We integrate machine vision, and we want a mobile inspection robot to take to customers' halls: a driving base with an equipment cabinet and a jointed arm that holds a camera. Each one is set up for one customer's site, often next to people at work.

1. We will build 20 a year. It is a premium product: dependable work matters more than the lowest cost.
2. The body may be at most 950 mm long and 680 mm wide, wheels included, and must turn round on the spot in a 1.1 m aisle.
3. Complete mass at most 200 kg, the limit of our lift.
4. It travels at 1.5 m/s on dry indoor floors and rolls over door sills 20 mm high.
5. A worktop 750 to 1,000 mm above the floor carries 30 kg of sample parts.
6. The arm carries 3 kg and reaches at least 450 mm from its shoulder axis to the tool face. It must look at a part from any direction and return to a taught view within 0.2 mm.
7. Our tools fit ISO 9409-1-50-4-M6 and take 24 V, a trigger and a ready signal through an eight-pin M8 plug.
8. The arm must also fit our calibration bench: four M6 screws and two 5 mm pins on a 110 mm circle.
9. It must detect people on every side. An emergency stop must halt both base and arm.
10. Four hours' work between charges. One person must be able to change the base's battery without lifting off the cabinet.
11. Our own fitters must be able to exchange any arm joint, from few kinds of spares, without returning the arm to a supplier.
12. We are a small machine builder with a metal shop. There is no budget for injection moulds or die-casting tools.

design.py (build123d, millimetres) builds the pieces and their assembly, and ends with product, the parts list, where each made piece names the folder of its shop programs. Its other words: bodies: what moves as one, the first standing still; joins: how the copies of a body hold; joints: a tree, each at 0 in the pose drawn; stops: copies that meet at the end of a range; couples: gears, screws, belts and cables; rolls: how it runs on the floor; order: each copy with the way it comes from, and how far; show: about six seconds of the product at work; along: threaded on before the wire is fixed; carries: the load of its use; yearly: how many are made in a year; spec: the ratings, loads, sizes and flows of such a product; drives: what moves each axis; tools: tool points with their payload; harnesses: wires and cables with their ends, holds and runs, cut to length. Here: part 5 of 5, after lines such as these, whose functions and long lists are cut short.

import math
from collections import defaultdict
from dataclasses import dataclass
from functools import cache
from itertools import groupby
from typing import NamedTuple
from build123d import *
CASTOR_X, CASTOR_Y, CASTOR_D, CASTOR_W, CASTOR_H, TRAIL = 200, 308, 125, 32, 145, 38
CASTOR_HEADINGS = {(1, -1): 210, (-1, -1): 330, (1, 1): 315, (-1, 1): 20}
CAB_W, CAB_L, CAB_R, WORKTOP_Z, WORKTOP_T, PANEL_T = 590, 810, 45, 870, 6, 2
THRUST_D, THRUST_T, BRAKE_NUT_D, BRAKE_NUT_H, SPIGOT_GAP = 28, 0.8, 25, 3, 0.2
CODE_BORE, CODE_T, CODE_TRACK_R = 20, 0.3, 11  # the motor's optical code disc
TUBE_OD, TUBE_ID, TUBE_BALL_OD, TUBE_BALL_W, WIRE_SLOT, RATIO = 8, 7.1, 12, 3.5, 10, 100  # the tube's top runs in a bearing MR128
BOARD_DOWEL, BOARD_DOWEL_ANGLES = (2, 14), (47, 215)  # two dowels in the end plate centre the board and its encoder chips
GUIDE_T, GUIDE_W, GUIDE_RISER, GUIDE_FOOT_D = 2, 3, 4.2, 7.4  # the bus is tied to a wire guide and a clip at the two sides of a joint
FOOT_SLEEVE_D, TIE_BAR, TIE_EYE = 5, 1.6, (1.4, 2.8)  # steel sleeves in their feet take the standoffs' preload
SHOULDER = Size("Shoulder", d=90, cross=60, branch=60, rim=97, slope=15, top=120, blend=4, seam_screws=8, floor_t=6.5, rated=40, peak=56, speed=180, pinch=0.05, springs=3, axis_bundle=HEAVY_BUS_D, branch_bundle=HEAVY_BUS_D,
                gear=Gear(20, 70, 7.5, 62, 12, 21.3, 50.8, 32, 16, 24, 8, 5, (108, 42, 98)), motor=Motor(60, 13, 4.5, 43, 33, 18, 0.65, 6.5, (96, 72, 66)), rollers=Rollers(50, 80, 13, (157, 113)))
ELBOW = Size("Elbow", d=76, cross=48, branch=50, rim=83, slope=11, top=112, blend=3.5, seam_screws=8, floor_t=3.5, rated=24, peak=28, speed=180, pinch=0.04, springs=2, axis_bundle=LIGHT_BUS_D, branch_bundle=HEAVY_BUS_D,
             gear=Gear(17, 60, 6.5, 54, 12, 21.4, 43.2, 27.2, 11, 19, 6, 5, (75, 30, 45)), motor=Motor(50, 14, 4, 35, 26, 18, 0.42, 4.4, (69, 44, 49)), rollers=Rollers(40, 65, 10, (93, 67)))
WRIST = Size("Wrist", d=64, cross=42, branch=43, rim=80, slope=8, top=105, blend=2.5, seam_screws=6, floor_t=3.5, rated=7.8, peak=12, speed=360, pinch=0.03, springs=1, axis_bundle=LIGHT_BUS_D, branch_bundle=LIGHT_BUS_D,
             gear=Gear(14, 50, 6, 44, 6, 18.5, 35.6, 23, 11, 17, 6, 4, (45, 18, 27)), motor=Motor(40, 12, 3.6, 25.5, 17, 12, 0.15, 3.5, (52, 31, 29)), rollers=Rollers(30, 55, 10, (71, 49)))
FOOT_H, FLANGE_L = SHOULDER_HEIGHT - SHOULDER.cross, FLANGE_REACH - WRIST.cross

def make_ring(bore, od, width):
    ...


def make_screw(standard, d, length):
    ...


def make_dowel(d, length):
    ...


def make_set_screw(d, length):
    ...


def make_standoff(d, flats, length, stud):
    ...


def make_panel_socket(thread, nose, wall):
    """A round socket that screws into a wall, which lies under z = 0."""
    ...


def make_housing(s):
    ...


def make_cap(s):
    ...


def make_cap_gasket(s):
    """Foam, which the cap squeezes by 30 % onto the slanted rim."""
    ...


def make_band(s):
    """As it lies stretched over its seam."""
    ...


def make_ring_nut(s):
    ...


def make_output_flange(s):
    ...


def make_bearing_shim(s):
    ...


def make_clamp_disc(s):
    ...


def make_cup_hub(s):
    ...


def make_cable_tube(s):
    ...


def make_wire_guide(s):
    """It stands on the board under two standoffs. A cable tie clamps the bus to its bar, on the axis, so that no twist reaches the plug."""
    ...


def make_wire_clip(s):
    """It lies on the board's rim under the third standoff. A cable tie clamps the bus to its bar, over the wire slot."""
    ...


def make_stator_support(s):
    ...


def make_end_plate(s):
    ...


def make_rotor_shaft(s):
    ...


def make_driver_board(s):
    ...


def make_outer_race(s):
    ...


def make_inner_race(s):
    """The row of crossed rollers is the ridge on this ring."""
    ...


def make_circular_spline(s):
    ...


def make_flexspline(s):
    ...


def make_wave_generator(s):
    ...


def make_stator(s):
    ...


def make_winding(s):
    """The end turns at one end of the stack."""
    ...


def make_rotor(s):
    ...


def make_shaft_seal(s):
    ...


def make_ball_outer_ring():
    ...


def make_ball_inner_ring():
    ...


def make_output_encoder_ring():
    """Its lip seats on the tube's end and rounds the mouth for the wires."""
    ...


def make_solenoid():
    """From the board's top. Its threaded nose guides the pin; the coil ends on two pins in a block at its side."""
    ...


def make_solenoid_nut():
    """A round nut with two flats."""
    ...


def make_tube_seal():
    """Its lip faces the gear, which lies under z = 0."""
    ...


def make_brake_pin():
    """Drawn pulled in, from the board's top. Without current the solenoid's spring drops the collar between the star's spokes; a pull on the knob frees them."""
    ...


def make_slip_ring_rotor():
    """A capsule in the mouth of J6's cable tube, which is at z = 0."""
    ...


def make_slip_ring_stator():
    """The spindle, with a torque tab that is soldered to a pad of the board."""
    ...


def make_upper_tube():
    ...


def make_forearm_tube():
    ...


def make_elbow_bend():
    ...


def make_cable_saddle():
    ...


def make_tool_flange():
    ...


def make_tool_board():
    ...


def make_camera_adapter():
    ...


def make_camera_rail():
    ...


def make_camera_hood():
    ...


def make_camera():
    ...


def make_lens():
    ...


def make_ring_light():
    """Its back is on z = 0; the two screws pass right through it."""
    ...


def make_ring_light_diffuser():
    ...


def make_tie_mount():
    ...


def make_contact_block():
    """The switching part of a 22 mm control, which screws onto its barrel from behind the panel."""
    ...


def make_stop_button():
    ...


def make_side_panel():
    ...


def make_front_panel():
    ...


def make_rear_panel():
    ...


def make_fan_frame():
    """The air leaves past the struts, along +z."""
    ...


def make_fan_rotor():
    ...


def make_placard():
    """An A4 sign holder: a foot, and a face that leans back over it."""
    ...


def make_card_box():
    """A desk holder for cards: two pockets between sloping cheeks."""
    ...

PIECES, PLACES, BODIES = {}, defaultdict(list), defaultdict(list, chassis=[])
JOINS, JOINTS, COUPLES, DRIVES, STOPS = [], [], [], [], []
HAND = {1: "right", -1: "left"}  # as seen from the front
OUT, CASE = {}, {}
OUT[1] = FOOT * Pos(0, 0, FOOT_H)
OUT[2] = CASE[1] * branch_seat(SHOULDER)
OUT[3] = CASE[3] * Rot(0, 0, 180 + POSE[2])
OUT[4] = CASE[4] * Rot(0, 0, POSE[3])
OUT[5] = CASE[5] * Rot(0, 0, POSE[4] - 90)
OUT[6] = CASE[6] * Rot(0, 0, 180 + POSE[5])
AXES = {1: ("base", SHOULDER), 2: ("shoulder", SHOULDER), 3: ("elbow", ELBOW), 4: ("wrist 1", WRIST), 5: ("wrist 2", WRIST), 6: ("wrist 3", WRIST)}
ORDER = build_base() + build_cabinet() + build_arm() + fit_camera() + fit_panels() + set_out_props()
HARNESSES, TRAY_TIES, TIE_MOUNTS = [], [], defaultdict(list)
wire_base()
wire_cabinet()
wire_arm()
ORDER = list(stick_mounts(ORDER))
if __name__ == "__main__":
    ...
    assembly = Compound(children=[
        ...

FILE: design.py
        *[at * make_bearing_shim(WRIST) for at in PLACES["Wrist bearing shim"]],  # Wrist bearing shim
        *[at * make_wire_guide(SHOULDER) for at in PLACES["Shoulder wire guide"]],  # Shoulder wire guide
        *[at * make_wire_guide(ELBOW) for at in PLACES["Elbow wire guide"]],  # Elbow wire guide
        *[at * make_wire_guide(WRIST) for at in PLACES["Wrist wire guide"]],  # Wrist wire guide
        *[at * make_wire_clip(SHOULDER) for at in PLACES["Shoulder wire clip"]],  # Shoulder wire clip
        *[at * make_wire_clip(ELBOW) for at in PLACES["Elbow wire clip"]],  # Elbow wire clip
        *[at * make_wire_clip(WRIST) for at in PLACES["Wrist wire clip"]],  # Wrist wire clip
        *[at * make_ring((TUBE_OD + TUBE_BALL_OD) / 2 + 0.1, TUBE_BALL_OD, TUBE_BALL_W) for at in PLACES["Tube bearing outer ring"]],  # Tube bearing outer ring
        *[at * make_ring(TUBE_OD, (TUBE_OD + TUBE_BALL_OD) / 2 - 0.1, TUBE_BALL_W) for at in PLACES["Tube bearing inner ring"]],  # Tube bearing inner ring
        *[at * make_ring(CODE_BORE, BRAKE_NUT_D, CODE_T) for at in PLACES["Code disc"]],  # Code disc
        *[at * make_output_encoder_ring() for at in PLACES["Output encoder ring"]],  # Output encoder ring
        *[at * make_solenoid() for at in PLACES["Brake solenoid"]],  # Brake solenoid
        *[at * make_solenoid_nut() for at in PLACES["Solenoid nut"]],  # Solenoid nut
        *[at * make_tube_seal() for at in PLACES["Tube seal"]],  # Tube seal
        *[at * make_dowel(*BOARD_DOWEL) for at in PLACES["Dowel 2x14"]],  # Dowel 2x14
        *[at * make_ring(3.2, FOOT_SLEEVE_D, GUIDE_T) for at in PLACES["Foot sleeve"]],  # Foot sleeve
        *[at * make_brake_pin() for at in PLACES["Brake pin"]],  # Brake pin
        *[at * make_screw("ISO4762", 3, 16) for at in PLACES["Cap screw M3x16"]],  # Cap screw M3x16
        *[at * make_ball_outer_ring() for at in PLACES["Ball bearing outer ring"]],  # Ball bearing outer ring
        *[at * make_ball_inner_ring() for at in PLACES["Ball bearing inner ring"]],  # Ball bearing inner ring
        *[at * make_standoff(3, 5, 8, 8) for at in PLACES["Standoff M3x8"]],  # Standoff M3x8
        *[at * make_screw("ISO4762", 5, 20) for at in PLACES["Cap screw M5x20"]],  # Cap screw M5x20
        *[at * make_set_screw(2, 6) for at in PLACES["Set screw M2x6"]],  # Set screw M2x6
        *[at * make_screw("ISO10642", 3, 8) for at in PLACES["Countersunk screw M3x8"]],  # Countersunk screw M3x8
        *[at * make_band(SHOULDER) for at in PLACES["Shoulder band"]],  # Shoulder band
        *[at * make_upper_tube() for at in PLACES["Upper tube"]],  # Upper tube
        *[at * make_housing(ELBOW) for at in PLACES["Elbow housing"]],  # Elbow housing
        *[at * make_stator_support(ELBOW) for at in PLACES["Elbow stator support"]],  # Elbow stator support
        *[at * make_rotor_shaft(ELBOW) for at in PLACES["Elbow rotor shaft"]],  # Elbow rotor shaft
        *[at * make_end_plate(ELBOW) for at in PLACES["Elbow end plate"]],  # Elbow end plate
        *[at * make_ring_nut(ELBOW) for at in PLACES["Elbow ring nut"]],  # Elbow ring nut
        *[at * make_output_flange(ELBOW) for at in PLACES["Elbow output flange"]],  # Elbow output flange
        *[at * make_clamp_disc(ELBOW) for at in PLACES["Elbow clamp disc"]],  # Elbow clamp disc
        *[at * make_cup_hub(ELBOW) for at in PLACES["Elbow cup hub"]],  # Elbow cup hub
        *[at * make_cable_tube(ELBOW) for at in PLACES["Elbow cable tube"]],  # Elbow cable tube
        *[at * make_driver_board(ELBOW) for at in PLACES["Elbow driver board"]],  # Elbow driver board
        *[at * make_stator(ELBOW) for at in PLACES["Elbow stator"]],  # Elbow stator
        *[at * make_winding(ELBOW) for at in PLACES["Elbow winding"]],  # Elbow winding
        *[at * make_rotor(ELBOW) for at in PLACES["Elbow rotor"]],  # Elbow rotor
        *[at * make_circular_spline(ELBOW) for at in PLACES["Elbow circular spline"]],  # Elbow circular spline
        *[at * make_flexspline(ELBOW) for at in PLACES["Elbow flexspline"]],  # Elbow flexspline
        *[at * make_wave_generator(ELBOW) for at in PLACES["Elbow wave generator"]],  # Elbow wave generator
        *[at * make_outer_race(ELBOW) for at in PLACES["Elbow bearing outer ring"]],  # Elbow bearing outer ring
        *[at * make_inner_race(ELBOW) for at in PLACES["Elbow bearing inner ring"]],  # Elbow bearing inner ring
        *[at * make_shaft_seal(ELBOW) for at in PLACES["Elbow shaft seal"]],  # Elbow shaft seal
        *[at * make_band(ELBOW) for at in PLACES["Elbow band"]],  # Elbow band
        *[at * make_elbow_bend() for at in PLACES["Elbow bend"]],  # Elbow bend
        *[at * make_cable_saddle() for at in PLACES["Cable saddle"]],  # Cable saddle
        *[at * make_forearm_tube() for at in PLACES["Forearm tube"]],  # Forearm tube
        *[at * make_band(WRIST) for at in PLACES["Wrist band"]],  # Wrist band
        *[at * make_housing(WRIST) for at in PLACES["Wrist housing"]],  # Wrist housing
        *[at * make_stator_support(WRIST) for at in PLACES["Wrist stator support"]],  # Wrist stator support
        *[at * make_rotor_shaft(WRIST) for at in PLACES["Wrist rotor shaft"]],  # Wrist rotor shaft
        *[at * make_end_plate(WRIST) for at in PLACES["Wrist end plate"]],  # Wrist end plate
        *[at * make_ring_nut(WRIST) for at in PLACES["Wrist ring nut"]],  # Wrist ring nut
        *[at * make_output_flange(WRIST) for at in PLACES["Wrist output flange"]],  # Wrist output flange
        *[at * make_clamp_disc(WRIST) for at in PLACES["Wrist clamp disc"]],  # Wrist clamp disc
        *[at * make_cup_hub(WRIST) for at in PLACES["Wrist cup hub"]],  # Wrist cup hub
        *[at * make_cable_tube(WRIST) for at in PLACES["Wrist cable tube"]],  # Wrist cable tube
        *[at * make_driver_board(WRIST) for at in PLACES["Wrist driver board"]],  # Wrist driver board
        *[at * make_driver_board(WRIST) for at in PLACES["Last driver board"]],  # Last driver board
        *[at * make_stator(WRIST) for at in PLACES["Wrist stator"]],  # Wrist stator
        *[at * make_winding(WRIST) for at in PLACES["Wrist winding"]],  # Wrist winding
        *[at * make_rotor(WRIST) for at in PLACES["Wrist rotor"]],  # Wrist rotor
        *[at * make_circular_spline(WRIST) for at in PLACES["Wrist circular spline"]],  # Wrist circular spline
        *[at * make_flexspline(WRIST) for at in PLACES["Wrist flexspline"]],  # Wrist flexspline
        *[at * make_wave_generator(WRIST) for at in PLACES["Wrist wave generator"]],  # Wrist wave generator
        *[at * make_outer_race(WRIST) for at in PLACES["Wrist bearing outer ring"]],  # Wrist bearing outer ring
        *[at * make_inner_race(WRIST) for at in PLACES["Wrist bearing inner ring"]],  # Wrist bearing inner ring
        *[at * make_shaft_seal(WRIST) for at in PLACES["Wrist shaft seal"]],  # Wrist shaft seal
        *[at * make_screw("ISO4762", 4, 20) for at in PLACES["Cap screw M4x20"]],  # Cap screw M4x20
        *[at * make_slip_ring_rotor() for at in PLACES["Slip ring rotor"]],  # Slip ring rotor
        *[at * make_slip_ring_stator() for at in PLACES["Slip ring stator"]],  # Slip ring stator
        *[at * make_tool_flange() for at in PLACES["Tool flange"]],  # Tool flange
        *[at * make_tool_board() for at in PLACES["Tool board"]],  # Tool board
        *[at * make_panel_socket(8, 8, 5) for at in PLACES["Tool socket"]],  # Tool socket
        *[at * make_cap_gasket(SHOULDER) for at in PLACES["Shoulder cap gasket"]],  # Shoulder cap gasket
        *[at * make_cap(SHOULDER) for at in PLACES["Shoulder cap"]],  # Shoulder cap
        *[at * make_cap_gasket(ELBOW) for at in PLACES["Elbow cap gasket"]],  # Elbow cap gasket
        *[at * make_cap(ELBOW) for at in PLACES["Elbow cap"]],  # Elbow cap
        *[at * make_cap_gasket(WRIST) for at in PLACES["Wrist cap gasket"]],  # Wrist cap gasket
        *[at * make_cap(WRIST) for at in PLACES["Wrist cap"]],  # Wrist cap
        *[at * make_dowel(6, 12) for at in PLACES["Dowel 6x12"]],  # Dowel 6x12

        *[at * make_camera_rail() for at in PLACES["Camera rail"]],  # Camera rail
        *[at * make_camera_adapter() for at in PLACES["Camera adapter"]],  # Camera adapter
        *[at * make_camera() for at in PLACES["Camera"]],  # Camera
        *[at * make_lens() for at in PLACES["Lens"]],  # Lens
        *[at * make_ring_light() for at in PLACES["Ring light"]],  # Ring light
        *[at * make_ring_light_diffuser() for at in PLACES["Ring light diffuser"]],  # Ring light diffuser
        *[at * make_camera_hood() for at in PLACES["Camera hood"]],  # Camera hood
        *[at * make_screw("ISO4762", 6, 16) for at in PLACES["Cap screw M6x16"]],  # Cap screw M6x16
        *[at * make_rear_panel() for at in PLACES["Rear panel"]],  # Rear panel
        *[at * make_fan_frame() for at in PLACES["Fan frame"]],  # Fan frame
        *[at * make_fan_rotor() for at in PLACES["Fan rotor"]],  # Fan rotor
        *[at * make_screw("ISO7380", 4, 35) for at in PLACES["Button screw M4x35"]],  # Button screw M4x35
        *[at * make_stop_button() for at in PLACES["Stop button"]],  # Stop button
        *[at * make_contact_block() for at in PLACES["Stop contacts"]],  # Stop contacts
        *[at * make_side_panel() for at in PLACES["Side panel"]],  # Side panel
        *[at * make_front_panel() for at in PLACES["Front panel"]],  # Front panel
        *[at * make_placard() for at in PLACES["Placard"]],  # Placard
        *[at * make_card_box() for at in PLACES["Card box"]],  # Card box
        *[at * make_tie_mount() for at in PLACES["Tie mount"]],  # Tie mount
    ])

TRAVEL = 400
TRAILING = {f"{'rear' if end > 0 else 'front'} {HAND[side]} castor": (270 - heading) % 360 - 180 for (side, end), heading in CASTOR_HEADINGS.items()}
SHOW = [{"move": {"roll": TRAVEL / 4, **{f"{name} swivel": angle for name, angle in TRAILING.items()}}, "seconds": 0.7},
        {"move": {"roll": TRAVEL, **{f"{name} wheel": round(math.degrees(1.5 * TRAVEL / CASTOR_D)) for name in TRAILING}}, "seconds": 1},
        {"move": {"base": 75, "shoulder": -30, "elbow": -20, "wrist 1": -25, "wrist 2": -11, "wrist 3": 90}, "seconds": 1.8},
        {"move": {"base": 180, "shoulder": -15, "elbow": -50, "wrist 1": -55, "wrist 2": 20, "wrist 3": 180}, "seconds": 1.8},
        {"move": {name: 0 for name, _ in AXES.values()} | {"front fan": 1440, "rear fan": 1440}, "seconds": 2}]

product = {
    "name": "Mobile inspection manipulator",
    "yearly": 20,
    "pieces": PIECES,
    "bodies": BODIES,
    "joins": JOINS,
    "joints": JOINTS,
    "stops": STOPS,
    "couples": COUPLES,
    "drives": DRIVES,
    "tools": [{"on": "Tool flange-1", "at": (OUT[6] * Pos(0, 0, -FLANGE_L)).position, "payload_kg": 3}],
    "rolls": {"along": [0, -1, 0], "wheels": [["right wheel", "Drive tyre-1"], ["left wheel", "Drive tyre-2"]]},
    "harnesses": HARNESSES,
    "order": ORDER,
    "show": SHOW,
    "carries": [{"on": ["Worktop-1"], "newtons": 300}],
    "spec": {"grams": 160000,
             "volts": 48,  # base and arm; the cabinet also has 24 V and 230 V
             "size": [CAB_L + 62, CAB_W, None], "mates": [["Tool flange-1", "PCD 50"], ["Foot-1", "PCD 110"]]},
}
